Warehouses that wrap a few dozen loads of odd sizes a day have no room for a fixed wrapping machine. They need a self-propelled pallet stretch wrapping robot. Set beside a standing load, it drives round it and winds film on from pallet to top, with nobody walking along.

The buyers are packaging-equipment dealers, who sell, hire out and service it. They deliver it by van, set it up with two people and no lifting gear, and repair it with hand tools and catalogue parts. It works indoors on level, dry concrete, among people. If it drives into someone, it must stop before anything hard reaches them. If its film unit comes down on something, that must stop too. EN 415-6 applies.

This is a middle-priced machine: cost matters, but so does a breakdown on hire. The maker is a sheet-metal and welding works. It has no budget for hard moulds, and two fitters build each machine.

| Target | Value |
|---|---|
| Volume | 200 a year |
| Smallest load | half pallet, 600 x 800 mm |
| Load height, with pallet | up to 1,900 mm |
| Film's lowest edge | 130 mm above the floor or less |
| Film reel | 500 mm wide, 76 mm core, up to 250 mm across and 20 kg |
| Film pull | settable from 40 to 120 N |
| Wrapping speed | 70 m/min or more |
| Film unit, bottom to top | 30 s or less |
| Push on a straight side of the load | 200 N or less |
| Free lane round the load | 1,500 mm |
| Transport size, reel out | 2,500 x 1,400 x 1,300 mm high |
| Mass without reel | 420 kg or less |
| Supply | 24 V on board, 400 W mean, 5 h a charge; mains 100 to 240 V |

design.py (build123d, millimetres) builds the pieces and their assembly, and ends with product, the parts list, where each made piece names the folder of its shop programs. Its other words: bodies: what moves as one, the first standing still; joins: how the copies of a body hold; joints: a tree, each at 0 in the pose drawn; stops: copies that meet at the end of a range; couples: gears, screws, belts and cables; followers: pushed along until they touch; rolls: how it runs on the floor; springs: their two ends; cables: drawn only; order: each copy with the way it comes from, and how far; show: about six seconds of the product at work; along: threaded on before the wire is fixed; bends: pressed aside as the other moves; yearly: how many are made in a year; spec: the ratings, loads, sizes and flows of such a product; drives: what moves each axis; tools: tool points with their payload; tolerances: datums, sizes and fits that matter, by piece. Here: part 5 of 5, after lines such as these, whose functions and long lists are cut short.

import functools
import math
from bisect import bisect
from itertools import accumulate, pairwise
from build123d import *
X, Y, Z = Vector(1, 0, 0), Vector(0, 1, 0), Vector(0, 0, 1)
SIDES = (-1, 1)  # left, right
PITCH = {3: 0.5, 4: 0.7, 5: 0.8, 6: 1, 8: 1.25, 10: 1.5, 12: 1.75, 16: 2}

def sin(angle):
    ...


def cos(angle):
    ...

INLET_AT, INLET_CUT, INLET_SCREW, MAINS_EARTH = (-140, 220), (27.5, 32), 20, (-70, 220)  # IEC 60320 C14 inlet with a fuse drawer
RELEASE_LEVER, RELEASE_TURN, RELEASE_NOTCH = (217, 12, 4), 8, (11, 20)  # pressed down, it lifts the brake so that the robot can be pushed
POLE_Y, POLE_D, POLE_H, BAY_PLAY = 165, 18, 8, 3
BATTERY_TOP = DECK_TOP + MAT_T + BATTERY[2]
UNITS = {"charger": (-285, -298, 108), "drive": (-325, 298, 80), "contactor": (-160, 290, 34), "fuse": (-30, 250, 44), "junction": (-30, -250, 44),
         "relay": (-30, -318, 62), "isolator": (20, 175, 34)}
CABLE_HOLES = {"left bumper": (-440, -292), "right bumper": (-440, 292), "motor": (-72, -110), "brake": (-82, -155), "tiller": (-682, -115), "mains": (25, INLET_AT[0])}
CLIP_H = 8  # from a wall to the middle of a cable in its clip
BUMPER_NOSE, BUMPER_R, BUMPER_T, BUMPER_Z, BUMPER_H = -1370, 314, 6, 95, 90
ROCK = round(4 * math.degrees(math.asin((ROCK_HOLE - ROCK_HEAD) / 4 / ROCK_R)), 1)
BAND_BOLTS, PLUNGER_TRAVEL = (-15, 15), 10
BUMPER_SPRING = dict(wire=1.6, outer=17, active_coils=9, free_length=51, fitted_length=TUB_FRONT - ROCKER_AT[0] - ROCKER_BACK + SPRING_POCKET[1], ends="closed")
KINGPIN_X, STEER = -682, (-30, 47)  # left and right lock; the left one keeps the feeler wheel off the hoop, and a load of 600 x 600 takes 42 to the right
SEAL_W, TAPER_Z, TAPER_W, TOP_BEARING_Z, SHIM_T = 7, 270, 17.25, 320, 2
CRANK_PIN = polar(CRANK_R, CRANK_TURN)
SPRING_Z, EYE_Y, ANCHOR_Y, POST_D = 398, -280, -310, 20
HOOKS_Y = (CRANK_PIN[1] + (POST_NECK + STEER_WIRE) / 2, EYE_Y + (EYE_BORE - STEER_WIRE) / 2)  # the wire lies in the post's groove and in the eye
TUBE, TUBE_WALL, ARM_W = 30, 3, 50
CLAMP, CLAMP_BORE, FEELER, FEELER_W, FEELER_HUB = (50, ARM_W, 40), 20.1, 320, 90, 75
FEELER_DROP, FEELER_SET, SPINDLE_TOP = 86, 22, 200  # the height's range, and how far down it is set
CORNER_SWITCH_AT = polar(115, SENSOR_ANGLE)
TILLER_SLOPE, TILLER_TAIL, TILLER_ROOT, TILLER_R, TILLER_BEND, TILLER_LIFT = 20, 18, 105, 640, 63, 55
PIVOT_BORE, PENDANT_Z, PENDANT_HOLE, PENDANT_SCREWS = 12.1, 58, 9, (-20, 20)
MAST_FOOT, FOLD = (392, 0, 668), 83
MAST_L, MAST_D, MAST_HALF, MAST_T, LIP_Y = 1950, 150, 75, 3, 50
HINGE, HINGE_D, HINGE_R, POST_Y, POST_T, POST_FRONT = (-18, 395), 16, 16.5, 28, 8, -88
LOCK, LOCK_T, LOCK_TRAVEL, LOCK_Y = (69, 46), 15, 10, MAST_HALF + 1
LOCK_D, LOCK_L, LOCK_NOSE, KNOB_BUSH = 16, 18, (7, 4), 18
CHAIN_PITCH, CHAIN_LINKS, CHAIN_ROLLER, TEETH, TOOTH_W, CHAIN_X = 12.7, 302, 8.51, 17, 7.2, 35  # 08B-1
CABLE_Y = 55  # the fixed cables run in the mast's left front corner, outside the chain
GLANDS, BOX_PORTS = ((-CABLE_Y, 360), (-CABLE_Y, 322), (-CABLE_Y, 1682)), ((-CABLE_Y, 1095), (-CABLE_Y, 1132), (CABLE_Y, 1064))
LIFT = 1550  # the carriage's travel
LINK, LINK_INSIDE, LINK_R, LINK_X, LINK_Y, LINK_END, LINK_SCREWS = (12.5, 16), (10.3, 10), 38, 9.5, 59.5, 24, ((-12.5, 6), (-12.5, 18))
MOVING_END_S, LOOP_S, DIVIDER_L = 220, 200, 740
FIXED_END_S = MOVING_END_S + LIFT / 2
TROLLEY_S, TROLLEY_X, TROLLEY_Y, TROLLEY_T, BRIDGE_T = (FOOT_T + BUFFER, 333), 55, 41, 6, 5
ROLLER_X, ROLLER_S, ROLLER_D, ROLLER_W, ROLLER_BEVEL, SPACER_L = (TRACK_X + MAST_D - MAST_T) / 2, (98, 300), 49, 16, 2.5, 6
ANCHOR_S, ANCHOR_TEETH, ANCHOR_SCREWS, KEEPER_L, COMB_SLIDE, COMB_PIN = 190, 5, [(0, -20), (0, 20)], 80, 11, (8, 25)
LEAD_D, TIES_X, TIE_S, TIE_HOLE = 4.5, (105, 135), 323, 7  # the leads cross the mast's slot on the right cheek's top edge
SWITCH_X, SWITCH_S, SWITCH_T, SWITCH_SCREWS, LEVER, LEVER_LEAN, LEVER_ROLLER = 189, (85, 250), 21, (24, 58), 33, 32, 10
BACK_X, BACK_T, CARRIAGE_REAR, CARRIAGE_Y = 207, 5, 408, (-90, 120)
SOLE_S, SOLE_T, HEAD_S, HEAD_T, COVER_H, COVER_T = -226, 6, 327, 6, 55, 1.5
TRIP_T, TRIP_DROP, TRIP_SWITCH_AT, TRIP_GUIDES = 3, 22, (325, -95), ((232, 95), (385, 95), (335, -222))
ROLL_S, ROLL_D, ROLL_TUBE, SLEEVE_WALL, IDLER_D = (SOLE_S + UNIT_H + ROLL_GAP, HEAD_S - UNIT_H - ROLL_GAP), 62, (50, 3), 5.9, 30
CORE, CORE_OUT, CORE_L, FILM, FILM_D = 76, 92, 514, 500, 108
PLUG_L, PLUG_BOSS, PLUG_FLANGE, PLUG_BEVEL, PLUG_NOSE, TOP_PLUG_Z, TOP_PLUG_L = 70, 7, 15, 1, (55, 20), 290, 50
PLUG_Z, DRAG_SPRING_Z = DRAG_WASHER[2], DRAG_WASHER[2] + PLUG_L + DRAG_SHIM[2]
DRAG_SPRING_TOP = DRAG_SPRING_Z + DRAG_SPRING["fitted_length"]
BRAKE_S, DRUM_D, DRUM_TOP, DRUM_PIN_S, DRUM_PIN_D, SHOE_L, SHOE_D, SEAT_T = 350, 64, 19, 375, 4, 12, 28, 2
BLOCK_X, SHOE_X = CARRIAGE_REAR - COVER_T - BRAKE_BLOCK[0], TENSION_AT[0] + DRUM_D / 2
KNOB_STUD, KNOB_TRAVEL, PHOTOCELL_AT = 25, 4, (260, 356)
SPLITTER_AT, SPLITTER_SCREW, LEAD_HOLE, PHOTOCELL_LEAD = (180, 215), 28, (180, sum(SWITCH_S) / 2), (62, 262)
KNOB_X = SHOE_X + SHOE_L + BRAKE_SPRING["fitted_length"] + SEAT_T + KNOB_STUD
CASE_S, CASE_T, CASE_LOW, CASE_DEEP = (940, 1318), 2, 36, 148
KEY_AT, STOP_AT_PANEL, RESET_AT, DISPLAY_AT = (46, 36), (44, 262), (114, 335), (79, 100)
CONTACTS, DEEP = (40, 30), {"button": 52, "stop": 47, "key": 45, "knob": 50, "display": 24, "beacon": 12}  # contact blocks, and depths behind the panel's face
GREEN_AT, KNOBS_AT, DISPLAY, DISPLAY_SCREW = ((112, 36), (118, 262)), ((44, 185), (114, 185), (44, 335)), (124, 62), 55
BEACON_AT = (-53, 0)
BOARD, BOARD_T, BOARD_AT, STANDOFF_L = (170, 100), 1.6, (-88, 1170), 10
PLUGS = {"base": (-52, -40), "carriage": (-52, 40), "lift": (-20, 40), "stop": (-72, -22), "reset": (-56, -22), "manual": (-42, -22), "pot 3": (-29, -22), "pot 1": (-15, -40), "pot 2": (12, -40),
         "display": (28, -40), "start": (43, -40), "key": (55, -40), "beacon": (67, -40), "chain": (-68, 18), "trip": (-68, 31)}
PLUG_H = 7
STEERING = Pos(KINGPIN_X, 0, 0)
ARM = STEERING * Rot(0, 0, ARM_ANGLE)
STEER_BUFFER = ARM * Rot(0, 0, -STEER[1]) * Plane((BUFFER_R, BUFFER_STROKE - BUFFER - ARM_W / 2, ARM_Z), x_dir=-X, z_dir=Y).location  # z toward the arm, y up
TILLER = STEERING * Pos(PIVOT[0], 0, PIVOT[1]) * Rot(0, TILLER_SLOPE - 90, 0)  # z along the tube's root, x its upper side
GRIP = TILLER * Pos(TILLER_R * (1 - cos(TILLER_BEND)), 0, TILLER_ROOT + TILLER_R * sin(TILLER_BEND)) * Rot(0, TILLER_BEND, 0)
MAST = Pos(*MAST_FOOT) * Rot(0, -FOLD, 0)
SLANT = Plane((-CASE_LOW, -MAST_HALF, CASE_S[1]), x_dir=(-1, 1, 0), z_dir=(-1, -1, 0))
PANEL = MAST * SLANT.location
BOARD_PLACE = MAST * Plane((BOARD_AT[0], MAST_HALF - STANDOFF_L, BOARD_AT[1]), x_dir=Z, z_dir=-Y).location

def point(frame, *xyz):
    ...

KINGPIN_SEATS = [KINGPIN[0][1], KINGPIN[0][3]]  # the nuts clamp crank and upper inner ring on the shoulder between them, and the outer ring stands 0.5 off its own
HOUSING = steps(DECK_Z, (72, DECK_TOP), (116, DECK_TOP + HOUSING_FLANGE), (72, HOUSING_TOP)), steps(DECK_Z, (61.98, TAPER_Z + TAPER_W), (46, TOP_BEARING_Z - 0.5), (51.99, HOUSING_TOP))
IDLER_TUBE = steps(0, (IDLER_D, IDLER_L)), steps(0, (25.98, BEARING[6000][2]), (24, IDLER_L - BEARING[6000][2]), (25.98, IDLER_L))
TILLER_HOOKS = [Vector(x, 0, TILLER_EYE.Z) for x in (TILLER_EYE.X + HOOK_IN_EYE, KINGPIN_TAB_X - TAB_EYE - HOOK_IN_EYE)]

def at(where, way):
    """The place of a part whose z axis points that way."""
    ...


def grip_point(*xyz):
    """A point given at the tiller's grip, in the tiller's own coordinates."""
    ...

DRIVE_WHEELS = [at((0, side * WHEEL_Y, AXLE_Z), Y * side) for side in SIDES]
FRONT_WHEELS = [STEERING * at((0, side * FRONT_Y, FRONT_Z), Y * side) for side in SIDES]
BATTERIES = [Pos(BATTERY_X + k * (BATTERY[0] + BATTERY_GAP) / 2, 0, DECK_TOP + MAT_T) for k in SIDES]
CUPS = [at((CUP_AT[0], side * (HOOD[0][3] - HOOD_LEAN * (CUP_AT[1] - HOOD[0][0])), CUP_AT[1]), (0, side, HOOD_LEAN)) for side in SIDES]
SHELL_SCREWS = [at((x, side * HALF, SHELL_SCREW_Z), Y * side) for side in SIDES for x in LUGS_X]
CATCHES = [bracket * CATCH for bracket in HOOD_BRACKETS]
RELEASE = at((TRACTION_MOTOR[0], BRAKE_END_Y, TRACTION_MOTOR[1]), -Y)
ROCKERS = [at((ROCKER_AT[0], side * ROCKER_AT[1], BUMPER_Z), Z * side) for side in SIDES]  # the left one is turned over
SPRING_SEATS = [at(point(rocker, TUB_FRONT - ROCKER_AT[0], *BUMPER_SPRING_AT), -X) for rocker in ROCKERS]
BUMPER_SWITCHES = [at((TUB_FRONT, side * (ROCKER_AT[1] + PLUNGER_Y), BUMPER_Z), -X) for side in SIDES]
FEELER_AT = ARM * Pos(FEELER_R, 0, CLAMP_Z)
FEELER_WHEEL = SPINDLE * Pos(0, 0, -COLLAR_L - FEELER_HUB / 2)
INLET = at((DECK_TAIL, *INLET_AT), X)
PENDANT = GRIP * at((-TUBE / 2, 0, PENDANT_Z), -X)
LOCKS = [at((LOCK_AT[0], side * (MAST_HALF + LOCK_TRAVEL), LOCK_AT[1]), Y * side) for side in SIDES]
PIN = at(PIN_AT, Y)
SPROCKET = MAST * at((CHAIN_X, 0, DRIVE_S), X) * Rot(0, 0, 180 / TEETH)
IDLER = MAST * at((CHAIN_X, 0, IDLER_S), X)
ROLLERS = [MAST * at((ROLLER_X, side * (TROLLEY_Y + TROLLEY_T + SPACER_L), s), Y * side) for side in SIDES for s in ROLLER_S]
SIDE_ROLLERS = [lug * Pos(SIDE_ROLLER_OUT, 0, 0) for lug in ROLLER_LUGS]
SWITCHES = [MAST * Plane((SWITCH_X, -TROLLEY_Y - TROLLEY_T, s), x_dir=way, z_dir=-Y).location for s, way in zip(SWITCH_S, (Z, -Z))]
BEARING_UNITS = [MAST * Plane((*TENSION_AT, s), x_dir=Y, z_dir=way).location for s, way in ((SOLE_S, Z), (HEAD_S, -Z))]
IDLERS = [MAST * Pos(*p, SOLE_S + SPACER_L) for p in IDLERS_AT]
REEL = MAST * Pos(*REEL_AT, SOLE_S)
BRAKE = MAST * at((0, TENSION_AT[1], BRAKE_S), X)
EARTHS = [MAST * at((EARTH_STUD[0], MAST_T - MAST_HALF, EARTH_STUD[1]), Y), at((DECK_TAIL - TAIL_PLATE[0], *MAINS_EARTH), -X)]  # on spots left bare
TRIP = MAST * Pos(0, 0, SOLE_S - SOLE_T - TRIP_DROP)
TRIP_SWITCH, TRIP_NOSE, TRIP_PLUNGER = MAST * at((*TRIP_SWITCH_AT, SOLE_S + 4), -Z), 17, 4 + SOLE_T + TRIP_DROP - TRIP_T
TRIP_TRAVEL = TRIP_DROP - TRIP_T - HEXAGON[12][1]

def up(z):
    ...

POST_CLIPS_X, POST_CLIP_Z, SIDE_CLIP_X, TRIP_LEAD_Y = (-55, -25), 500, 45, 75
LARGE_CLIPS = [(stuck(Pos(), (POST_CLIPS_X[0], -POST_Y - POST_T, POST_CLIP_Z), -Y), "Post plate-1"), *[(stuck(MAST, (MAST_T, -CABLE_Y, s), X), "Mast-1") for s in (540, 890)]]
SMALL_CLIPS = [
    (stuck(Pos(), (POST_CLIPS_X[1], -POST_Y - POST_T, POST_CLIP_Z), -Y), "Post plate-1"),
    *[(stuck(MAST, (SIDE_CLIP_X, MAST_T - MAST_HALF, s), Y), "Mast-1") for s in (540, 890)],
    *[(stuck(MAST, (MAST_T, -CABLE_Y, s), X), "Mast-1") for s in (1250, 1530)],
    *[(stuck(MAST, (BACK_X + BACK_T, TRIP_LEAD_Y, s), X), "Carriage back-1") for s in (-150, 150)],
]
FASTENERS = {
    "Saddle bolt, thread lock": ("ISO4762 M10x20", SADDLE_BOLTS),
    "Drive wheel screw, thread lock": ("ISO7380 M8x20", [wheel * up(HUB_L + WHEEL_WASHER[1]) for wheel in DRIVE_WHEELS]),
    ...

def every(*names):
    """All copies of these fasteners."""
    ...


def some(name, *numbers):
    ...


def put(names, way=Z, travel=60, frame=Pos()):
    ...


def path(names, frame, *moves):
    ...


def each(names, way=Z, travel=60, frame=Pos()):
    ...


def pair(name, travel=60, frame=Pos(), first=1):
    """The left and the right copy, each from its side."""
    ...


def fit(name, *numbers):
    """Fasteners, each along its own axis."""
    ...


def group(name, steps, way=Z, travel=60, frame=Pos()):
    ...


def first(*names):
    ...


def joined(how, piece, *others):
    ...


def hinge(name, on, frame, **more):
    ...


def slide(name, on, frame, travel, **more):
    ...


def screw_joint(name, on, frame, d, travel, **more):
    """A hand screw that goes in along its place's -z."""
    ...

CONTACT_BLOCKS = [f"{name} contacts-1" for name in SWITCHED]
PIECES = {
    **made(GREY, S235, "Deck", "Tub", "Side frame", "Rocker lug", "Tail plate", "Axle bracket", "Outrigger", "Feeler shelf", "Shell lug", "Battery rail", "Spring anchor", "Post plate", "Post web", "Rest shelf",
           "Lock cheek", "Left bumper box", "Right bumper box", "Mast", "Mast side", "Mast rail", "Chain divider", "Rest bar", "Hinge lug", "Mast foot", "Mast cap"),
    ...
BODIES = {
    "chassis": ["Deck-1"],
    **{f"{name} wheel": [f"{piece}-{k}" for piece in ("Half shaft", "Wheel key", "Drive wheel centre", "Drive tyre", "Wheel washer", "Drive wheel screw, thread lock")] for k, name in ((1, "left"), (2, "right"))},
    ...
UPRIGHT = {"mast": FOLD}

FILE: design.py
JOINTS = [
    *[hinge(f"{name} wheel", "chassis", at(wheel.position, -Y)) for name, wheel in zip(("left", "right"), DRIVE_WHEELS)],
    hinge("steering", "chassis", STEERING * at((0, 0, TAPER_Z), -Z), range=list(STEER), holds_by="load", posed=True),
    *[hinge(f"{name} front wheel", "steering", at(wheel.position, -Y)) for name, wheel in zip(("left", "right"), FRONT_WHEELS)],
    hinge("tiller", "steering", at(TILLER.position, Y), range=[0, TILLER_LIFT], after=UPRIGHT, holds_by="hand"),
    screw_joint("feeler clamp", "steering", FASTENERS["Feeler clamp screw"][1][0], 10, (-19, 0), comes_out=True),
    slide("feeler height", "steering", FEELER_AT, [FEELER_SET - FEELER_DROP, FEELER_SET], after={"feeler clamp": -360}, holds_by=["Feeler clamp screw-1", "Feeler spindle-1"]),
    hinge("feeler wheel", "feeler height", FEELER_WHEEL),
    *[hinge(f"{name} bumper", "chassis", rocker * Rot(180, 0, 0), range=[0, ROCK], flexes="Bumper-1") for name, rocker in zip(("left", "right"), ROCKERS)],
    *[slide(f"{name} bumper switch", "chassis", at(switch.position, X), [0, PLUNGER_TRAVEL]) for name, switch in zip(("left", "right"), BUMPER_SWITCHES)],
    hinge("brake release", "chassis", at(RELEASE.position, Y), range=[0, RELEASE_TURN], holds_by=["Brake release lever-1", "Traction brake-1"]),
    hinge("mast", "chassis", PIN, range=[0, FOLD], holds_by="hand"),  # raised by hand; upright, the two lock spindles enter its sides and clamp it
    *[screw_joint(f"{name} lock", "chassis", lock, LOCK_D, (-LOCK_T, LOCK_TRAVEL), after=UPRIGHT, comes_out=True) for name, lock in zip(("left", "right"), LOCKS)],
    slide("lift", "mast", MAST * Pos(ROLLER_X, 0, ANCHOR_S), [0, LIFT]),
    hinge("drive sprocket", "mast", SPROCKET),
    hinge("idler sprocket", "mast", IDLER),
    *[hinge(f"guide roller {k + 1}", "lift", roller) for k, roller in enumerate(ROLLERS)],
    *[hinge(f"side roller {k + 1}", "lift", roller) for k, roller in enumerate(SIDE_ROLLERS)],
    hinge("lower limit", "lift", SWITCHES[0], range=[0, LEVER_LEAN]),
    hinge("upper limit", "lift", SWITCHES[1], range=[0, 45]),
    slide("trip plate", "lift", TRIP * Pos(*TRIP_SWITCH_AT), [0, TRIP_TRAVEL]),
    slide("trip switch", "lift", TRIP_SWITCH * Rot(180, 0, 0), [0, TRIP_TRAVEL]),
    hinge("tension roller", "lift", BEARING_UNITS[0]),
    *[hinge(f"film idler {k + 1}", "lift", idler) for k, idler in enumerate(IDLERS)],
    slide("brake shoe", "lift", BRAKE * up(SHOE_X + SHOE_L / 2), [0, KNOB_TRAVEL]),
    screw_joint("film tension", "lift", BRAKE * up(KNOB_X), 8, (-3.5, KNOB_TRAVEL)),  # it adds 15 to 130 N to the film's pull; further back the spring goes slack and the knob comes out
    hinge("reel", "lift", REEL, holds_by=["Friction washer-1", "Flange plug-1"]),
]

JOINS = [
    *joined("weld", "Deck-1", "Buffer lug-1", "Tub-1", "Tail plate-1", *some("Axle bracket", 1, 2), "Outrigger-1", *some("Shell lug", 1, 2, 3, 4), *some("Battery rail", 1, 2, 3, 4), "Spring anchor-1",
            *some("Post plate", 1, 2), *some("Lock cheek", 1, 2)),  # MAG fillets, as all welds
    *joined("weld", "Tub-1", *some("Side frame", 1, 2), "Feeler shelf-1", *some("Rocker lug", 1, 2)),
    *[join for plate in some("Post plate", 1, 2) for join in joined("weld", plate, "Post web-1", "Rest shelf-1")],
    *joined("weld", "Kingpin-1", "Cross axle-1", "Yoke-1", "Spring tab-2"),
    *joined("weld", "Yoke-1", "Guard-1", *some("Clevis cheek", 1, 2)),
    *joined("weld", "Tiller-1", "Tiller lug-1", "Spring tab-1", "Grip loop-1"),
    *joined("weld", "Feeler arm-1", "Feeler clamp-1", "Arm nut bar-1"),
    *joined("weld", "Mast-1", "Mast side-1", "Mast rail-1", "Chain divider-1", "Rest bar-1", *some("Hinge lug", 1, 2), "Mast foot-1"),
    *joined("weld", "Mast side-1", "Mast rail-2", "Mast foot-1"),
    *joined("weld", "Trolley bridge-1", "Left trolley cheek-1", "Right trolley cheek-1"),
    *joined("weld", "Left trolley cheek-1", *some("Roller lug", 1, 2)),
    *joined("weld", "Right trolley cheek-1", *some("Roller lug", 3, 4)),
    *joined("weld", "Carriage back-1", "Carriage foot-1"),
    *joined("weld", "Tension roller tube-1", "Lower journal-1", "Upper journal-1"),
    *joined("weld", "Control case-1", "Case top-1", "Case bottom-1"),
    *joined("glue", "Tension roller tube-1", "Tension roller sleeve-1"),
    *joined("glue", "Deck-1", "Battery mat-1"),
    *[[battery, "Battery mat-1", "rests"] for battery in some("Battery", 1, 2)],  # between the rails, under the clamp
    *joined("glue", "Head cover-1", "Knob collar-1"),
    *joined("glue", "Carriage foot-1", "Friction washer-1"),
    *joined("tie", "Right trolley cheek-1", *some("Cable tie", 1, 2)),
    *joined("glue", "Hood-1", *some("Finger cup", 1, 2)),
    *[[f"Shell washer-{k}", f"Shell lug-{k}", "glue"] for k in (1, 2, 3, 4)],
    *[[f"Hood washer-{k}", f"Hood bracket-{k}", "glue"] for k in (1, 2)],
    *[[f"{size} cable clip-{k}", wall, "glue"] for size, stuck_on in (("Large", LARGE_CLIPS), ("Small", SMALL_CLIPS)) for k, (_, wall) in enumerate(stuck_on, 1)],
    *joined("press", "Mains inlet-1", "Inlet boot-1"),
    *[[f"Terminal boot-{k}", f"Battery-{(k + 1) // 2}", "press"] for k in (1, 2, 3, 4)],
    *joined("press", "Kingpin housing-1", "Taper bearing outer ring-1", "Kingpin bearing outer ring-1", "Kingpin seal-1"),
    *joined("press", "Kingpin-1", "Taper bearing inner ring-1", "Kingpin bearing inner ring-1"),
    *[[f"Hinge bush-{k}", f"Hinge lug-{k}", "press"] for k in (1, 2)],
    *[[f"Roller bearing outer ring-{k}", f"Guide roller-{k}", "press"] for k in (1, 2, 3, 4)],
    *[[f"Idler bearing outer ring-{k}", f"Idler roller-{(k + 1) // 2}", "press"] for k in (1, 2, 3, 4)],
    *joined("press", "Drum pin-1", "Brake drum-1", "Upper journal-1"),
    *joined("press", "Case top-1", *some("Panel nut", 1, 3)),
    *joined("press", "Case bottom-1", *some("Panel nut", 2, 4)),
    *joined("press", "Control case-1", *every("Board standoff", "Lift drive standoff")),
]

CHASSIS = [
    *first("Tub-1"), *pair("Side frame"), *each([*some("Rocker lug", 1, 2), "Feeler shelf-1"], -X), *group("deck", [*first("Deck-1"), *put("Buffer lug-1", -Z)]), *put("Outrigger-1", -Y, 110), *each(["Tail plate-1", *some("Axle bracket", 1, 2)], -Z),
    *each([*some("Shell lug", 1, 2, 3, 4), "Spring anchor-1", *some("Post plate", 1, 2)]), *put("Post web-1", -X), *put("Rest shelf-1", X, 60, MAST), *each([*some("Lock cheek", 1, 2), *some("Battery rail", 1, 2, 3, 4)]),
    *each(some("Deck grommet", 1, 2, 3, 4, 5, 6), Z, 20), *put("Rest buffer-1", X, 20, MAST), *put("Rubber buffer-3", Z, 20, STEER_BUFFER), *pair("Lock spindle", 20), *pair("Lock knob", 20), *each(["Large cable clip-1", "Small cable clip-1"], -Y, 10),
    *put("Mains inlet-1", X, 40), *fit("Inlet screw"), *put("Inlet boot-1", -X, 40), *fit("Bonding screw", 2), *put("Bonding tag-2", -X, 20), *fit("Bonding nut", 2),
    *put(["Drive axle case-1", "Traction motor-1", "Traction brake-1", "Brake release lever-1", *some("Half shaft", 1, 2)], -Z, 220), *fit("Saddle bolt, thread lock"), *each(some("Wheel key", 1, 2), X, 20),
    *[step for k, side in enumerate(SIDES, 1) for step in put([f"Drive wheel centre-{k}", f"Drive tyre-{k}"], Y * side, 80)], *pair("Wheel washer", 20), *fit("Drive wheel screw, thread lock"),
]
STEERING_HEAD = [
    *first("Kingpin-1"), *put("Cross axle-1", Y, 200), *put("Spring tab-2", -X, 20), *put("Yoke-1", Z, 170), *pair("Clevis cheek"), *put("Guard-1", Z, 130),
    *group("feeler arm", [*first("Feeler arm-1"), *put("Arm nut bar-1", -X, 150, ARM), *put("Feeler clamp-1", X, 30, ARM)]), *fit("Arm bolt"),
    *[step for k, side in enumerate(SIDES, 1) for step in put([f"Front wheel centre-{k}", f"Front tyre-{k}", f"Front wheel bearings-{k}"], Y * side, 60)], *pair("Front wheel washer", 20), *fit("Front wheel screw, thread lock"),
    *group("stop screw", [*first("Tiller stop screw-1"), *put("Tiller stop nut-1", X, 35)], -X, 30), *fit("Tiller stop inner nut"), *put("Rest sleeve-1", -Z, 40), *fit("Tiller rest bolt"), *fit("Tiller rest nut"),
    *group("tiller", [*first("Tiller-1"), *put("Tiller lug-1", -X, 30, TILLER), *put("Spring tab-1", X, 20, TILLER), *put("Grip loop-1", X, 40, GRIP), *put("Travel buttons-1", Z, 30, PENDANT), *fit("Pendant screw")], -X, 120),
    *fit("Tiller pivot washer"), *put("Tiller pivot-1", -Y, 65), *fit("Tiller pivot nut"), *put("Tiller spring-1", -Z, 100),
    *put("Kingpin seal-1", Z, 120), *put(["Taper bearing inner ring-1", "Taper bearing outer ring-1"], Z, 110),
]
STEERING_AND_BUMPER = [
    *put("Kingpin housing-1", Z, 30), *fit("Housing screw"), *each(some("Steering stop", 1, 2), -Z, 30), *fit("Stop screw"), *put("Corner sensor-1", Z, 25), *put("Corner sensor nut-1", -Z, 20),
    *group("steering head", STEERING_HEAD, -Z, 130), *put(["Kingpin bearing inner ring-1", "Kingpin bearing outer ring-1"]), *put("Kingpin shim-1"),
    *group("spring crank", [*first("Spring crank-1"), *put("Spring post-1"), *fit("Spring post screw")]), *fit("Kingpin nut"),
    *group("eye bolt", [*first("Eye bolt-1"), *put("Eye bolt nut-1", -Y, 45)], Y, 40), *fit("Eye bolt nut", 2), *put("Steering spring-1"),
    *[step for k in (1, 2) for step in put([f"Bumper switch-{k}", f"Bumper switch plunger-{k}"], -X, 30)],
    *fit("Rocker stop screw"), *fit("Spring seat screw"), *each([*some("Bumper rocker", 1, 2), *some("Rocker pivot", 1, 2)], -Z, 110), *pair("Bumper spring", 60),
    *put("Bumper-1", -Z, 100), *fit("Bumper washer"), *fit("Bumper bolt"), *fit("Bumper nut"), *path("Left bumper box-1", Pos(), X * -410, Z * 250), *path("Right bumper box-1", Pos(), X * -410, Z * 250), *fit("Bumper box screw"),
    *pair("Rubbing strip", 30), *fit("Rubbing strip screw"),
]
POWER_AND_COVERS = [
    *each(["Charger-1", "Traction drive-1", "Main contactor-1", "Main fuse-1", "Junction box-1", "Safety relay-1", "Battery isolator-1"]), *fit("Unit screw"),
    *put("Battery mat-1"), *path("Battery-2", Pos(), Z * 30, X * -170, Z * 250), *put("Battery-1"), *each(some("Terminal boot", 1, 2, 3, 4), Z, 15),
    *[step for k in (1, 2) for step in group(f"tie rod {k}", [*first(f"Tie rod-{k}"), *put(f"Tie rod foot nut-{k}", -Z, 30)])],
    *path("Tie rod foot nut-3", Pos(), Z * -50, Y * -130), *path("Tie rod foot nut-4", Pos(), Z * -50, Y * 130), *put("Battery clamp-1"), *fit("Tie rod nut"),
    *pair("Skirt", 20), *fit("Skirt screw"), *[step for k, place in enumerate(SHELL_SCREWS, 1) for step in put(f"Shell washer-{k}", Z, 10, place)],
    *group("shell", [*first("Shell-1"), *each(some("Hood bracket", 1, 2)), *fit("Hood bracket screw"), *each(some("Hood washer", 1, 2), X, 10)], Z, 480),
    *[step for k, place in enumerate(SHELL_SCREWS, 5) for step in put(f"Shell washer-{k}", Z, 10, place)], *fit("Shell screw"),
    *group("hood", [*first("Hood-1"), *[step for k, cup in enumerate(CUPS, 1) for step in put(f"Finger cup-{k}", -Z, 20, cup)]], Z, 240),
    *[step for k, catch in enumerate(CATCHES, 1) for step in each([f"Hood washer-{k + 2}", f"Hood wing screw-{k}"], Z, 25, catch)],
]
TROLLEY = [
    *first("Trolley bridge-1"), *put("Left trolley cheek-1", -Y, 30, MAST), *put("Right trolley cheek-1", Y, 30, MAST), *each(some("Roller lug", 1, 2), -Y, 20, MAST), *each(some("Roller lug", 3, 4), Y, 20, MAST),
    *[step for k in (1, 2, 3, 4) for step in put([f"Side roller stud-{k}", f"Side roller-{k}"], X, 20, MAST)],
    *pair("Lead grommet", 15, MAST), *put("Energy chain bracket-1", Y, 20, MAST), *fit("Moving end screw"), *[{"put": [tie], "in_place": "tied"} for tie in some("Cable tie", 1, 2)],
    *each([*some("Comb spacer", 1, 2), "Chain comb-1"], -X, 30, MAST), *each(every("Comb washer", "Comb screw, thread lock"), X, 190, MAST),
    *[step for k, roller in enumerate(ROLLERS, 1) for step in [*put(f"Bearing spacer-{k}", Z, 20, roller), *group(f"guide roller {k}", [
        *first(f"Guide roller-{k}"), *put([f"Roller bearing outer ring-{k}", f"Roller bearing inner ring-{k}"], -Z, 20, roller)], Z, 20, roller)]], *fit("Roller screw, thread lock"), *fit("Roller nut"),
    *[step for k in (1, 2) for step in put([f"Limit switch-{k}", f"Limit switch lever-{k}"], -Y, 30, MAST)], *fit("Switch screw"), *put("Sensor splitter-1", Y, 30, MAST), *fit("Splitter screw"),
]
CONTROL_BOX = [
    *group("control case", [*first("Control case-1"), *group("case top", [*first("Case top-1"), *fit("Panel nut", 1, 3)], Z, 40, MAST), *group("case bottom", [*first("Case bottom-1"), *fit("Panel nut", 2, 4)], -Z, 40, MAST),
                            *each(every("Board standoff"), Y, 15, MAST), *each(every("Lift drive standoff"), X, 15, MAST)], -X, 30, MAST),
    *fit("Case screw"), *[step for k, (y, _) in enumerate(BOX_PORTS, 1) for step in path(f"Case grommet-{k}", MAST, X * -50, Y * (-y - 20), Vector(-80, -80, 0))], *put("Lift drive-1", -X, 150, MAST), *fit("Lift drive screw"), *put("Control board-1", -Y, 150, MAST), *fit("Board screw"), *put(["Beacon-1", "Beacon lens-1"], Z, 45, MAST), *put("Fixing ring-9", -Z, 20, MAST),
    *group("control panel", [*first("Control panel-1"), *each(["Key switch-1", "Reset button-1", "Square button-1", "Green button-1", *some("Setting knob", 1, 2, 3), "Display-1"], Z, 55, PANEL),
                             *put(["Emergency stop body-1", "Emergency stop head-1"], Z, 45, PANEL), *each([*some("Fixing ring", *range(1, 9)), *CONTACT_BLOCKS], -Z, 55, PANEL), *fit("Display screw"), *fit("Display nut")], Z, 60, PANEL), *fit("Panel screw"),
]
FILM_CARRIAGE = [
    *group("carriage frame", [*first("Carriage back-1"), *put("Carriage foot-1", -Z, 30, MAST), *each(["Carriage grommet-1", *some("Small cable clip", 6, 7)], X, 15, MAST)], X, 30, MAST), *fit("Carriage screw, thread lock"),
    *put(["Flange bearing housing-1", "Flange bearing inner ring-1"], Z, 30, MAST), *fit("Bearing screw", 1, 2),
    *group("tension roller", [*first("Tension roller tube-1"), *put("Lower journal-1", -Z, 20, MAST), *put("Upper journal-1", Z, 20, MAST), *put("Tension roller sleeve-1", Z, 600, MAST)], Z, 30, MAST),
    *[step for k in (1, 2) for step in group(f"film idler {k}", [
        *first(f"Idler roller-{k}"), *put(f"Idler rod-{k}", Z, 560, MAST),
        *[step for n, way in ((2 * k - 1, -Z), (2 * k, Z)) for step in put([f"Idler bearing outer ring-{n}", f"Idler bearing inner ring-{n}"], way, 20, MAST)], *put(f"Bearing spacer-{k + 4}", -Z, 10, MAST)], Z, 30, MAST)],
    *fit("Idler rod screw", 1, 2),
    *group("head plate", [*first("Head plate-1"), *put("Lead grommet-3", Z, 15, MAST), *put(["Flange bearing housing-2", "Flange bearing inner ring-2"], -Z, 30, MAST), *fit("Bearing screw", 3, 4)], Z, 80, MAST), *fit("Head plate screw"), *fit("Idler rod screw", 3, 4), *fit("Bearing grub screw"),
    *group("brake drum", [*first("Brake drum-1"), *put("Cooling disc-1", Z, 20, MAST), *fit("Cooling disc screw")], Z, 50, MAST), *put("Drum pin-1", Y, 35, MAST),
    *group("film brake", [*first("Brake block-1"), *each(["Spring seat-1", "Brake spring-1", "Brake shoe-1"], -X, 45, MAST)], X, 30, MAST), *fit("Brake block screw"),
    *group("head cover", [*first("Head cover-1"), *put("Photocell-1", Y, 45, MAST), *put("Photocell nut-1", -Y, 40, MAST)], Z, 70, MAST), *fit("Head cover screw"), *each(["Knob collar-1", "Tension knob-1"], X, 30, MAST),
    *put("Reel spindle-1", Z, 30, MAST), *fit("Spindle bolt, thread lock"), *each(["Friction washer-1", "Flange plug-1", "Plug ring-1", "Drag shim-1", "Drag spring-1", "Drag shim-2", "Reel circlip-1", "Reel circlip-2", "Top plug-1", "Plug ring-2", "Reel circlip-3"], Z, 360, MAST),
    *put(["Trip switch-1", "Trip switch plunger-1"], Z, 30, MAST), *each(some("Trip plate guide", 1, 2, 3), Z, 40, MAST), *put("Trip plate-1", -Z, 35, MAST), *fit("Trip plate nut"),
]
MAST_AND_LIFT = [
    *first("Mast-1"), *put("Mast rail-1", Y, 140, MAST), *put("Chain divider-1", Y, 60, MAST), *group("mast side", [*first("Mast side-1"), *put("Mast rail-2", -Y, 30, MAST)], Y, 40, MAST), *put("Mast foot-1", -Z, 50, MAST),
    *each([*some("Hinge lug", 1, 2), "Rest bar-1"], -X, 30, MAST), *pair("Hinge bush", 15),
    *each(some("Cable gland", 1, 2, 3), -X, 15, MAST), *[step for k, (y, _) in enumerate(GLANDS, 1) for step in path(f"Gland nut-{k}", MAST, X * 20, Y * -y, X * 140)],
    *[step for name in (*some("Large cable clip", 2, 3), *some("Small cable clip", 2, 3, 4, 5)) for step in path(name, MAST, Y * 40, X * 150)],
    *put("Energy chain-1", Z, MAST_L, MAST), *fit("Fixed end screw"), *[step for name in every("Fixed end nut") for step in path(name, MAST, Y * -50, X * 150)],
    *fit("Bonding screw", 1), *path("Bonding tag-1", MAST, Y * 50, X * 130), *path("Bonding nut-1", MAST, Y * 50, X * 130),
    *put("Idler stud-1", X, 160, MAST), *fit("Idler washer"), *fit("Idler nut"), *fit("Jack screw"), *path(["Idler sprocket-1", "Idler sprocket bearing-1"], MAST, X * 30, Z * 20, X * 120), *put("Idler circlip-1", X, 150, MAST),
    *path("Rubber buffer-1", MAST, Z * 50, X * 100),
    *put("Lower striker-1", X, 20, MAST), *fit("Lower striker screw"), *group("trolley", TROLLEY, Z, MAST_L, MAST),
    *put(["Lift gearbox-1", "Lift motor-1", "Lift motor encoder cap-1", "Gearbox shaft-1"], -X, 50, MAST), *fit("Gearbox screw, thread lock"),
    *put("Sprocket key-1", X, 15, SPROCKET), *group("drive sprocket", [*first("Drive sprocket-1"), *fit("Sprocket set screw")], X, 150, MAST),
    # The comb is pushed aside in its slots while the chain is laid and closed by its connecting link; then it is slid home, pinned, and its screws are tightened through the mast's slot
    {"put": ["Lift chain-1"], "in_place": "threaded"}, *put("Comb pin-1", X, 190, MAST),
    *put("Bright strip-1", Z, MAST_L, MAST), *group("mast cap", [*first("Mast cap-1"), *put("Rubber buffer-2", -Z, 20, MAST)], Z, 50, MAST), *fit("Cap washer"), *fit("Cap screw"), *fit("Strip screw"),
    *put("Upper striker-1", -Y, 30, MAST), *fit("Striker washer"), *fit("Upper striker screw"), *CONTROL_BOX, *FILM_CARRIAGE,
]
ORDER = [
    *CHASSIS, *STEERING_AND_BUMPER, *POWER_AND_COVERS,
    *group("feeler wheel", [*first("Feeler spindle-1"), *each(["Feeler circlip-2", "Spindle spacer-1"], -Z, 100), *put(["Feeler rim-1", "Feeler tyre-1", "Feeler wheel bearings-1"], -Z, 100), *put("Feeler circlip-1", -Z, 15)], -Z, 190), *put("Feeler circlip-3", Z, 15), *fit("Feeler clamp screw"),
    *group("mast", MAST_AND_LIFT, X, 120, MAST), *put("Hinge pin-1", Y, 90), *pair("Hinge circlip", 15), *put(["Reel core-1", "Stretch film-1"], Z, 340, MAST),
]


def run(body, frame, *corners, bend=0):
    """A cable's way on one body, straight from corner to corner."""
    return body, [point(frame, *c) for c in corners], bend


def cable(d, finish, *runs):
    """Corners are rounded; between two runs the cable hangs free."""
    points = []
    for body, corners, bend in runs:
        legs = [b - a for a, b in pairwise(corners)]
        ways = [leg.normalized() for leg in legs]
        points.append([body, corners[0], ways[0]])
        for k, (corner, (a, b)) in enumerate(zip(corners[1:], pairwise(ways))):
            half = math.radians(a.get_angle(b)) / 2
            room = [legs[n].length * (0.95 if n in (0, len(legs) - 1) else 0.49) for n in (k, k + 1)]
            reach = min(max(bend, 3.5 * d) * math.tan(half), *room)
            crown = [[body, corner + (b - a).normalized() * reach * math.tan(half / 2), (a + b).normalized()]] if bend else []
            points += [[body, corner - a * reach, a], *crown, [body, corner + b * reach, b]]
        points.append([body, corners[-1], ways[-1]])
    return {"d": d, "finish": f"{finish} rubber", "through": points}


def base(*corners):
    return run("chassis", Pos(), *corners)


def shaft(*corners):
    return run("mast", MAST, *corners)


def carriage(*corners):
    return run("lift", MAST, *corners)

def plug(name, lift=0):
    """The mouth of a plug on the board, in the mast's axes."""
    return point(MAST.inverse() * BOARD_PLACE, *PLUGS[name], BOARD_T + PLUG_H + lift)


def panel_lead(where, name, kind, aside=()):
    """From the back of a device on the panel to its plug."""
    back = [point(SLANT.location, *where, CASE_T - DEEP[kind] - k) for k in (0, 10)]
    return cable(3, "black", shaft(*back, *aside, plug(name, 26), plug(name)))


def travelling(name, side, *onward):
    """From a plug on the board through the energy chain, and along the cheek's top edge out of the mast."""
    y, up_leg, port = LINK_Y + side * 2.4, LINK_X + 2 * LINK_R, (CABLE_Y + side * 3, BOX_PORTS[2][1])
    edge = TROLLEY_S[1] + LEAD_D * (1 + side / 2)
    loop = [(LINK_X + LINK_R * (1 - cos(a) / cos(15)), y, LOOP_S - LINK_R * sin(a) / cos(15)) for a in range(15, 180, 30)]
    return cable(LEAD_D, "black", shaft(plug(name), plug(name, 20), (-90, 38 + side * 3, 1088), (-45, 42 + side * 3, 1082), (-22, *port), (28, *port), (LINK_X, y, FIXED_END_S + LINK_END + 10), (LINK_X, y, FIXED_END_S)),
                 shaft((LINK_X, y, FIXED_END_S - 20), *loop, (up_leg, y, LOOP_S + 5)),
                 carriage((up_leg, y, MOVING_END_S), (up_leg, y, 256), (56, y - 4, 305), (56, y - 4, edge), (92, EDGE_Y, edge), (158, EDGE_Y, edge), *onward))


def across_deck(d, finish, start, z):
    """From the right side, behind the batteries, to the junction box."""
    return cable(d, finish, base(*start, (LANE_X, start[-1][1], z), (LANE_X, -228, z), (BOX_X, -228, z)))


def along_deck(lane, end):
    """Past the left side of the batteries to the junction box."""
    return [(-410, lane, 281), (-175, lane, 281), (-125, end, 292), (BOX_X, end, 292)]


def rise(hole, *heights):
    return [(*CABLE_HOLES[hole], z) for z in heights]


LANE_X, BOX_X, DRIVE_X, POLE_Z = -103, UNITS["junction"][0] - 32, UNITS["drive"][0] + 68, BATTERY_TOP + POLE_H
OVER_POLES, ISOLATOR_X = POLE_Z + 48, UNITS["isolator"][0]
FRONT_CELL, REAR_CELL = (battery.position.X for battery in BATTERIES)
SENSOR_X, SENSOR_Y = KINGPIN_X + CORNER_SWITCH_AT[0], CORNER_SWITCH_AT[1]
OVER_PIVOT = 9
TILLER_CORNER = TILLER_ROOT + (TILLER_R - OVER_PIVOT) * math.tan(math.radians(TILLER_BEND / 2))
RISER_Y, WALL_X, BACK_LEAD_X = POST_Y + POST_T + CLIP_H, MAST_T + CLIP_H, BACK_X + BACK_T + CLIP_H
SIDE_WALL_Y, EDGE_Y = MAST_T + CLIP_H - MAST_HALF, TROLLEY_Y + TROLLEY_T / 2

# Rails. 24 V, 110 Ah: two batteries in series, through the isolator and the 50 A main fuse; the charger feeds them 12 A through the junction box and the 15 A fuse (2.5 mm2).
#   Mains, 100 to 240 V, 4 A: fused inlet > charger; the inlet's earth pin goes to the charger's case, and to a stud of its own on the chassis.
#   Power, 24 V, 70 A peak: fuse > main contactor > traction drive > traction motor (16 and 6 mm2); from that drive's 15 A outlet > lift drive > lift motor (1.5 mm2).
#   Control, 24 V, 2 A fuse: junction box > multicore > key switch > safety relay and control board, which makes 5 V, 0.5 A for its controller, the knobs, the display and the lift's encoder.
# Stop chain: two channels from the safety relay, each through a normally closed contact of both bumper switches, the emergency stop (multicore) and the trip switch (multicore, trip lead);
#   the charger's inhibit contact and the brake release's switch lie in the first. The relay feeds the contactor's coil and the traction brake and enables the traction drive, and so cuts both drives.
#   It stays off until the reset button is pressed with the chain closed and the contactor's mirror contact made. With the bumper held in, the brake is released by its lever and the robot pulled back.
# Board outputs: contactor and brake (multicore), beacon, speed and direction of the traction drive (multicore) and of the lift drive (its own lead).
# Board inputs: travel buttons, corner sensor and the relay's output (multicore), lift encoder (through the lift drive), panel buttons and knobs.
CABLES = [
    cable(8, "black", base((FRONT_CELL, -POLE_Y, POLE_Z), (FRONT_CELL, -POLE_Y, OVER_POLES), (REAR_CELL, -POLE_Y, OVER_POLES), (REAR_CELL, -POLE_Y, POLE_Z))),  # battery link
    cable(8, "red", base((REAR_CELL, POLE_Y, POLE_Z), (REAR_CELL, POLE_Y, OVER_POLES), (-55, POLE_Y, OVER_POLES), (-55, POLE_Y, 295), (ISOLATOR_X - 22, POLE_Y, 295))),  # plus to the isolator
    cable(8, "red", base((ISOLATOR_X + 14, 200, 295), (ISOLATOR_X + 14, 250, 295), (2, 250, 295))),  # isolator to fuse
    cable(8, "red", base((-45, 250, 304), (-45, 250, 390), (-150, 290, 390), (-150, 290, 347))),  # fuse to contactor
    cable(8, "red", base((-170, 305, 347), (-170, 305, 385), (-226, 315, 385), (-226, 315, 300), (DRIVE_X, 315, 300))),  # contactor to drive
    cable(8, "black", base((FRONT_CELL, POLE_Y, POLE_Z), (FRONT_CELL, POLE_Y, OVER_POLES), (FRONT_CELL, 230, OVER_POLES), (FRONT_CELL, 230, 420), (-425, 320, 380), (-425, 320, 300), (DRIVE_X - 136, 320, 300))),  # minus
    cable(11, "black", base((DRIVE_X, 270, 304), (-222, 270, 304), (-185, 226, 330), (LANE_X, 226, 330), (LANE_X, -40, 330), *rise("motor", 330, 244))),  # traction motor
    across_deck(4, "red", [(-62, 245, 290)], 290),  # control supply
    across_deck(4, "grey", [(-138, 280, 282)], 282),  # contactor's coil and mirror contact
    across_deck(6, "grey", [(DRIVE_X, 260, 284), (-225, 260, 284), (-190, 238, 298), (-150, 238, 298)], 298),  # traction drive's signals and enable
    across_deck(4, "black", [(DRIVE_X, 280, 290), (-215, 280, 290), (-195, 250, 313), (-150, 250, 313)], 313),  # minus of the charger and the controls
    cable(10, "grey", base((-30, -282, 295), (-30, -306, 295))),  # safety relay
    across_deck(4, "grey", [point(BUMPER_SWITCHES[1], 0, 0, -25), *rise("right bumper", BUMPER_Z, 300), (-430, 216, 283), (-185, 216, 283), (-140, 216, 306)], 306),
    cable(4, "grey", base(point(BUMPER_SWITCHES[0], 0, 0, -25), *rise("left bumper", BUMPER_Z, 300), (-440, -228, 290), *along_deck(-228, -266))),
    cable(4, "grey", base((SENSOR_X, SENSOR_Y, 302), (SENSOR_X, SENSOR_Y, 325), (-560, SENSOR_Y, 325), (-510, 40, 281), (-510, -214, 281), *along_deck(-214, -238))),  # corner sensor
    cable(5, "black", run("tiller", TILLER, grip_point(-TUBE / 2, 0, PENDANT_Z), grip_point(7, 0, PENDANT_Z), grip_point(OVER_PIVOT, 0, 20)),
          run("tiller", TILLER, grip_point(OVER_PIVOT, 0, 5), (OVER_PIVOT, 0, TILLER_CORNER), (OVER_PIVOT, 0, -TILLER_TAIL), bend=TILLER_R - OVER_PIVOT),
          run("steering", STEERING, (-125, 0, 85), (-85, 0, 85), (-60, -40, 120), (-45, -50, 180), (0, -54, 190), (0, -54, 228)),
          base(*rise("tiller", 250, 300), (-560, -221, 281), *along_deck(-221, -260))),  # travel buttons
    cable(6, "black", base((-189, -298, 305), (-150, -298, 305), (-110, -274, 305), (BOX_X, -274, 305))),  # charger and its inhibit contact
    cable(7, "black", base(point(INLET, 0, 2.2, -32), *rise("mains", INLET_AT[1] + 2.2, 350), (-100, -215, 350), (-140, -320, 322), (-189, -320, 322))),  # mains
    cable(3, "green", base(point(INLET, 0, 7.8, -32), point(INLET, 0, 7.8, -66), point(INLET, 36, 7.8, -66), point(EARTHS[1], -36, 0, 2.5), point(EARTHS[1], -22, 0, 2.5))),  # earth
    cable(6, "grey", base((-40, -218, 305), (-40, -190, 305), *rise("brake", 305, 227))),  # traction brake and its release switch
    cable(10, "grey", base((-20, -250, 317), (-20, -250, 400), (POST_CLIPS_X[0], -RISER_Y, 440), (POST_CLIPS_X[0], -RISER_Y, 520)),
          shaft((-30, *GLANDS[0]), (38, *GLANDS[0]), (38, -CABLE_Y, 435), (WALL_X, -CABLE_Y, 505), (WALL_X, -CABLE_Y, 930), (38, -CABLE_Y, 1015), (38, *BOX_PORTS[0]), (-34, *BOX_PORTS[0]),
                (-40, 15, 1110), plug("base", 22), plug("base"))),  # multicore
    cable(4, "grey", shaft(plug("base", 22), plug("chain", 26), plug("chain"))),  # its cores of the stop chain
    cable(7, "black", base((DRIVE_X, 290, 310), (-215, 290, 310), (-200, 245, 385), (LANE_X, 235, 385), (LANE_X, -60, 385), (POST_CLIPS_X[1], -RISER_Y, 385), (POST_CLIPS_X[1], -RISER_Y, 520)),
          shaft((-30, *GLANDS[1]), (SIDE_CLIP_X, *GLANDS[1]), (SIDE_CLIP_X, SIDE_WALL_Y, 375), (SIDE_CLIP_X, SIDE_WALL_Y, 1078), (SIDE_CLIP_X, -CABLE_Y, 1128), (-27, -CABLE_Y, 1128), (-27, -34, 1173))),  # lift drive's supply
    cable(7, "black", shaft((-18, -36, 1173), (-22, -CABLE_Y, 1135.5), (28, -CABLE_Y, 1135.5), (28, -CABLE_Y, 1185), (WALL_X, -CABLE_Y, 1230), (WALL_X, -CABLE_Y, 1560),
                            (33, -CABLE_Y, 1630), (33, *GLANDS[2]), (-28, *GLANDS[2]))),  # lift motor and encoder
    cable(4, "grey", shaft(plug("lift"), plug("lift", 20), (-80, 22, 1172), (-50, 8, 1182), (-32, 8, 1182))),  # lift drive's signals and limits
    travelling("carriage", -1, (172, 62, TROLLEY_S[1] + LEAD_D / 2), (172, 62, 233)),  # carriage lead, to the splitter
    travelling("trip", 1, (180, 54, 340), (180, 64.5, 300), (180, 64.5, PHOTOCELL_LEAD[1]), (230, 64.5, PHOTOCELL_LEAD[1]), (BACK_LEAD_X, TRIP_LEAD_Y, 190), (BACK_LEAD_X, TRIP_LEAD_Y, SOLE_S + 3),
               (BACK_LEAD_X, TRIP_SWITCH_AT[1], SOLE_S + 3), (270, TRIP_SWITCH_AT[1], SOLE_S + 3), (300, TRIP_SWITCH_AT[1], SOLE_S + 20), (TRIP_SWITCH_AT[0] - 6, TRIP_SWITCH_AT[1], SOLE_S + 20)),  # trip lead
    *[cable(4, "grey", carriage((x, 62, 197), (x, 62, s), (x, -60, s), (x, -60, end))) for x, s, end in ((178, 164.5, SWITCH_S[0] + 66), (182, 170.5, SWITCH_S[1] - 66))],  # limit switches
    cable(4, "grey", carriage((186, 59.5, 233), (186, 59.5, PHOTOCELL_LEAD[1]), (PHOTOCELL_AT[0], 59.5, PHOTOCELL_LEAD[1]), (PHOTOCELL_AT[0], 62, PHOTOCELL_AT[1]), (PHOTOCELL_AT[0], 82, PHOTOCELL_AT[1]))),
    cable(3, "green", shaft((46, -69.5, 315), (28, -68, 315), (28, -64, 358), (11, -64, 358))),  # the multicore's screen, to the mast
    panel_lead(KEY_AT, "key", "key", aside=[(-42, 22, 1262)]), panel_lead(GREEN_AT[0], "start", "button", aside=[(-58, 40, 1250)]), panel_lead(DISPLAY_AT, "display", "display"),
    panel_lead(KNOBS_AT[0], "pot 1", "knob"), panel_lead(KNOBS_AT[1], "pot 2", "knob", aside=[(-62, 44, 1160)]), panel_lead(KNOBS_AT[2], "pot 3", "knob", aside=[(-36, 22, 1040)]),
    panel_lead(STOP_AT_PANEL, "stop", "stop", aside=[(-36, 14, 1085)]), panel_lead(RESET_AT, "reset", "button", aside=[(-60, 50, 1040)]), panel_lead(GREEN_AT[1], "manual", "button", aside=[(-68, 48, 1080)]),
    cable(3, "black", shaft((*BEACON_AT, CASE_S[1] - DEEP["beacon"]), (BEACON_AT[0], 22, CASE_S[1] - 24), plug("beacon", 26), plug("beacon"))),
]


def wrapping(way, height, steering):
    """The robot has run so far along the load, and drawn as much film."""
    def turns(length, d):
        return round(360 * length / (math.pi * d))
    return {"roll": way, "lift": height, "steering": steering, "feeler wheel": -turns(way, FEELER), "reel": turns(way, FILM_D), "tension roller": turns(way, ROLL_D),
            **{f"film idler {k}": -turns(way, IDLER_D) for k in (1, 2)}}


def seat(run, band):
    """A bearing seat on a turned piece, and how closely it is held."""
    d, z0, z1 = run
    return {"at": [d / 2, 0, (z0 + z1) / 2], "size": [-band, band], "ra": 0.8}


LAP = TEETH * CHAIN_PITCH
product = {
    "name": "Self-propelled pallet stretch wrapping robot",
    "yearly": 200,
    "pieces": PIECES,
    "bodies": BODIES,
    "joins": JOINS,
    "joints": JOINTS,
    "stops": [
        {"joint": "steering", "at": STEER[0], "between": ["Feeler arm-1", "Steering stop-1"]},
        {"joint": "steering", "at": STEER[1], "between": ["Feeler arm-1", "Steering stop-2"]},
        {"joint": "tiller", "at": 0, "between": ["Tiller lug-1", "Rest sleeve-1"]},
        {"joint": "tiller", "at": TILLER_LIFT, "between": ["Tiller-1", "Tiller stop screw-1"]},
        {"joint": "feeler height", "at": FEELER_SET, "between": ["Feeler circlip-2", "Feeler clamp-1"]},
        {"joint": "feeler height", "at": FEELER_SET - FEELER_DROP, "between": ["Feeler circlip-3", "Feeler clamp-1"]},
        *[{"joint": f"{name} bumper", "at": end, "between": [f"Bumper rocker-{k}", f"Rocker stop screw-{k}"]} for k, name in ((1, "left"), (2, "right")) for end in (0, ROCK)],
        {"joint": "mast", "at": 0, "between": ["Rest bar-1", "Rest buffer-1"]},
        {"joint": "mast", "at": FOLD, "between": ["Mast-1", "Post plate-1"]},
        {"joint": "lift", "at": 0, "between": ["Trolley bridge-1", "Rubber buffer-1"]},
        {"joint": "lift", "at": LIFT, "between": ["Trolley bridge-1", "Rubber buffer-2"]},
        {"joint": "trip plate", "at": 0, "between": ["Trip plate guide-1", "Carriage foot-1"]},
        {"joint": "trip plate", "at": TRIP_TRAVEL, "between": ["Trip plate-1", "Spindle bolt, thread lock-1"]},
    ],
    "couples": [
        {"follows": "drive sprocket", "drive": "lift", "ratio": -360 / LAP, "between": ["Drive sprocket-1", "Chain comb-1"], "belt": "Lift chain-1"},
        {"follows": "idler sprocket", "drive": "drive sprocket", "between": ["Idler sprocket-1", "Drive sprocket-1"], "belt": "Lift chain-1"},
    ],
    "followers": [
        *[{"joint": f"{name} bumper switch", "between": [f"Bumper switch plunger-{k}", f"Bumper rocker-{k}"], "toward": -1} for k, name in ((1, "left"), (2, "right"))],
        {"joint": "lower limit", "between": ["Limit switch lever-1", "Lower striker-1"], "toward": 1},
        {"joint": "upper limit", "between": ["Limit switch lever-2", "Upper striker-1"], "toward": -1},
        {"joint": "trip switch", "between": ["Trip switch plunger-1", "Trip plate-1"], "toward": -1},
        {"joint": "brake shoe", "between": ["Brake shoe-1", "Brake drum-1"], "toward": -1},
    ],
    "bends": [["Rubber buffer-3", "Feeler arm-1"]],
    "springs": [
        {"copy": "Steering spring-1", "from": ["steering", point(STEERING, CRANK_PIN[0], HOOKS_Y[0], SPRING_Z)], "to": ["chassis", point(STEERING, CRANK_PIN[0], HOOKS_Y[1], SPRING_Z)]},
        {"copy": "Tiller spring-1", "from": ["tiller", TILLER_HOOKS[0]], "to": ["steering", TILLER_HOOKS[1]]},
        *[{"copy": f"Bumper spring-{k + 1}", "from": ["chassis", SPRING_SEATS[k].position], "to": [f"{name} bumper", point(SPRING_SEATS[k], 0, 0, BUMPER_SPRING["fitted_length"])]} for k, name in enumerate(("left", "right"))],
        {"copy": "Drag spring-1", "from": ["reel", point(REEL, 0, 0, DRAG_SPRING_Z)], "to": ["lift", point(REEL, 0, 0, DRAG_SPRING_TOP)]},
        {"copy": "Brake spring-1", "from": ["brake shoe", point(BRAKE, 0, 0, SHOE_X + SHOE_L)], "to": ["film tension", point(BRAKE, 0, 0, KNOB_X - KNOB_STUD - SEAT_T)]},
    ],
    "rolls": {"along": -X, "wheels": [["left wheel", "Drive tyre-1"], ["right wheel", "Drive tyre-2"], ["left front wheel", "Front tyre-1"], ["right front wheel", "Front tyre-2"]]},
    "drives": [
        # One motor of 1.65 N m through 25:1 and the differential: each wheel has half
        {"joint": "left wheel", "by": ["Drive axle case-1", "Half shaft-1"], "rated": 18.5, "peak": 45, "speed": 690, "brake": True, "with": "right wheel"},
        {"joint": "right wheel", "by": ["Drive axle case-1", "Half shaft-2"], "rated": 18.5, "peak": 45, "speed": 690, "brake": True, "with": "left wheel"},
        # 0.64 N m through 100:1 at 47%, on the sprocket's pitch circle; it has no brake but its self-locking worm
        {"joint": "lift", "by": ["Lift gearbox-1", "Gearbox shaft-1"], "rated": 850, "peak": 1500, "speed": 65, "brake": True},
    ],
    "tools": [{"on": "Flange plug-1", "at": point(REEL, CORE / 4, 0, PLUG_Z + PLUG_L), "payload_kg": 20}],
    "tolerances": {
        "Kingpin housing": {"general": "ISO 2768-mK", "features": [seat(HOUSING[1][k], 0.012) for k in (0, 2)]},
        "Kingpin": {"general": "ISO 2768-mK", "features": [seat(land, 0.008) for land in KINGPIN_SEATS]},
        "Idler roller": {"general": "ISO 2768-mK", "features": [seat(IDLER_TUBE[1][k], 0.01) for k in (0, 2)]},
    },
    "cables": CABLES,
    "order": ORDER,
    "show": [
        {"move": {"mast": FOLD}, "seconds": 1.5},
        {"move": {"left lock": LOCK_TRAVEL / PITCH[LOCK_D] * 360, "right lock": LOCK_TRAVEL / PITCH[LOCK_D] * 360, "tiller": TILLER_LIFT}, "seconds": 0.7},
        {"move": wrapping(700, LIFT / 2, 0), "seconds": 1.5, "steady": True},
        {"move": wrapping(1000, LIFT, 38), "seconds": 1.2},
        {"move": wrapping(1700, 0, 0), "seconds": 1.8},
    ],
    "spec": {"grams": 380000, "volts": 24, "watts": 400, "run_hours": 5},
}
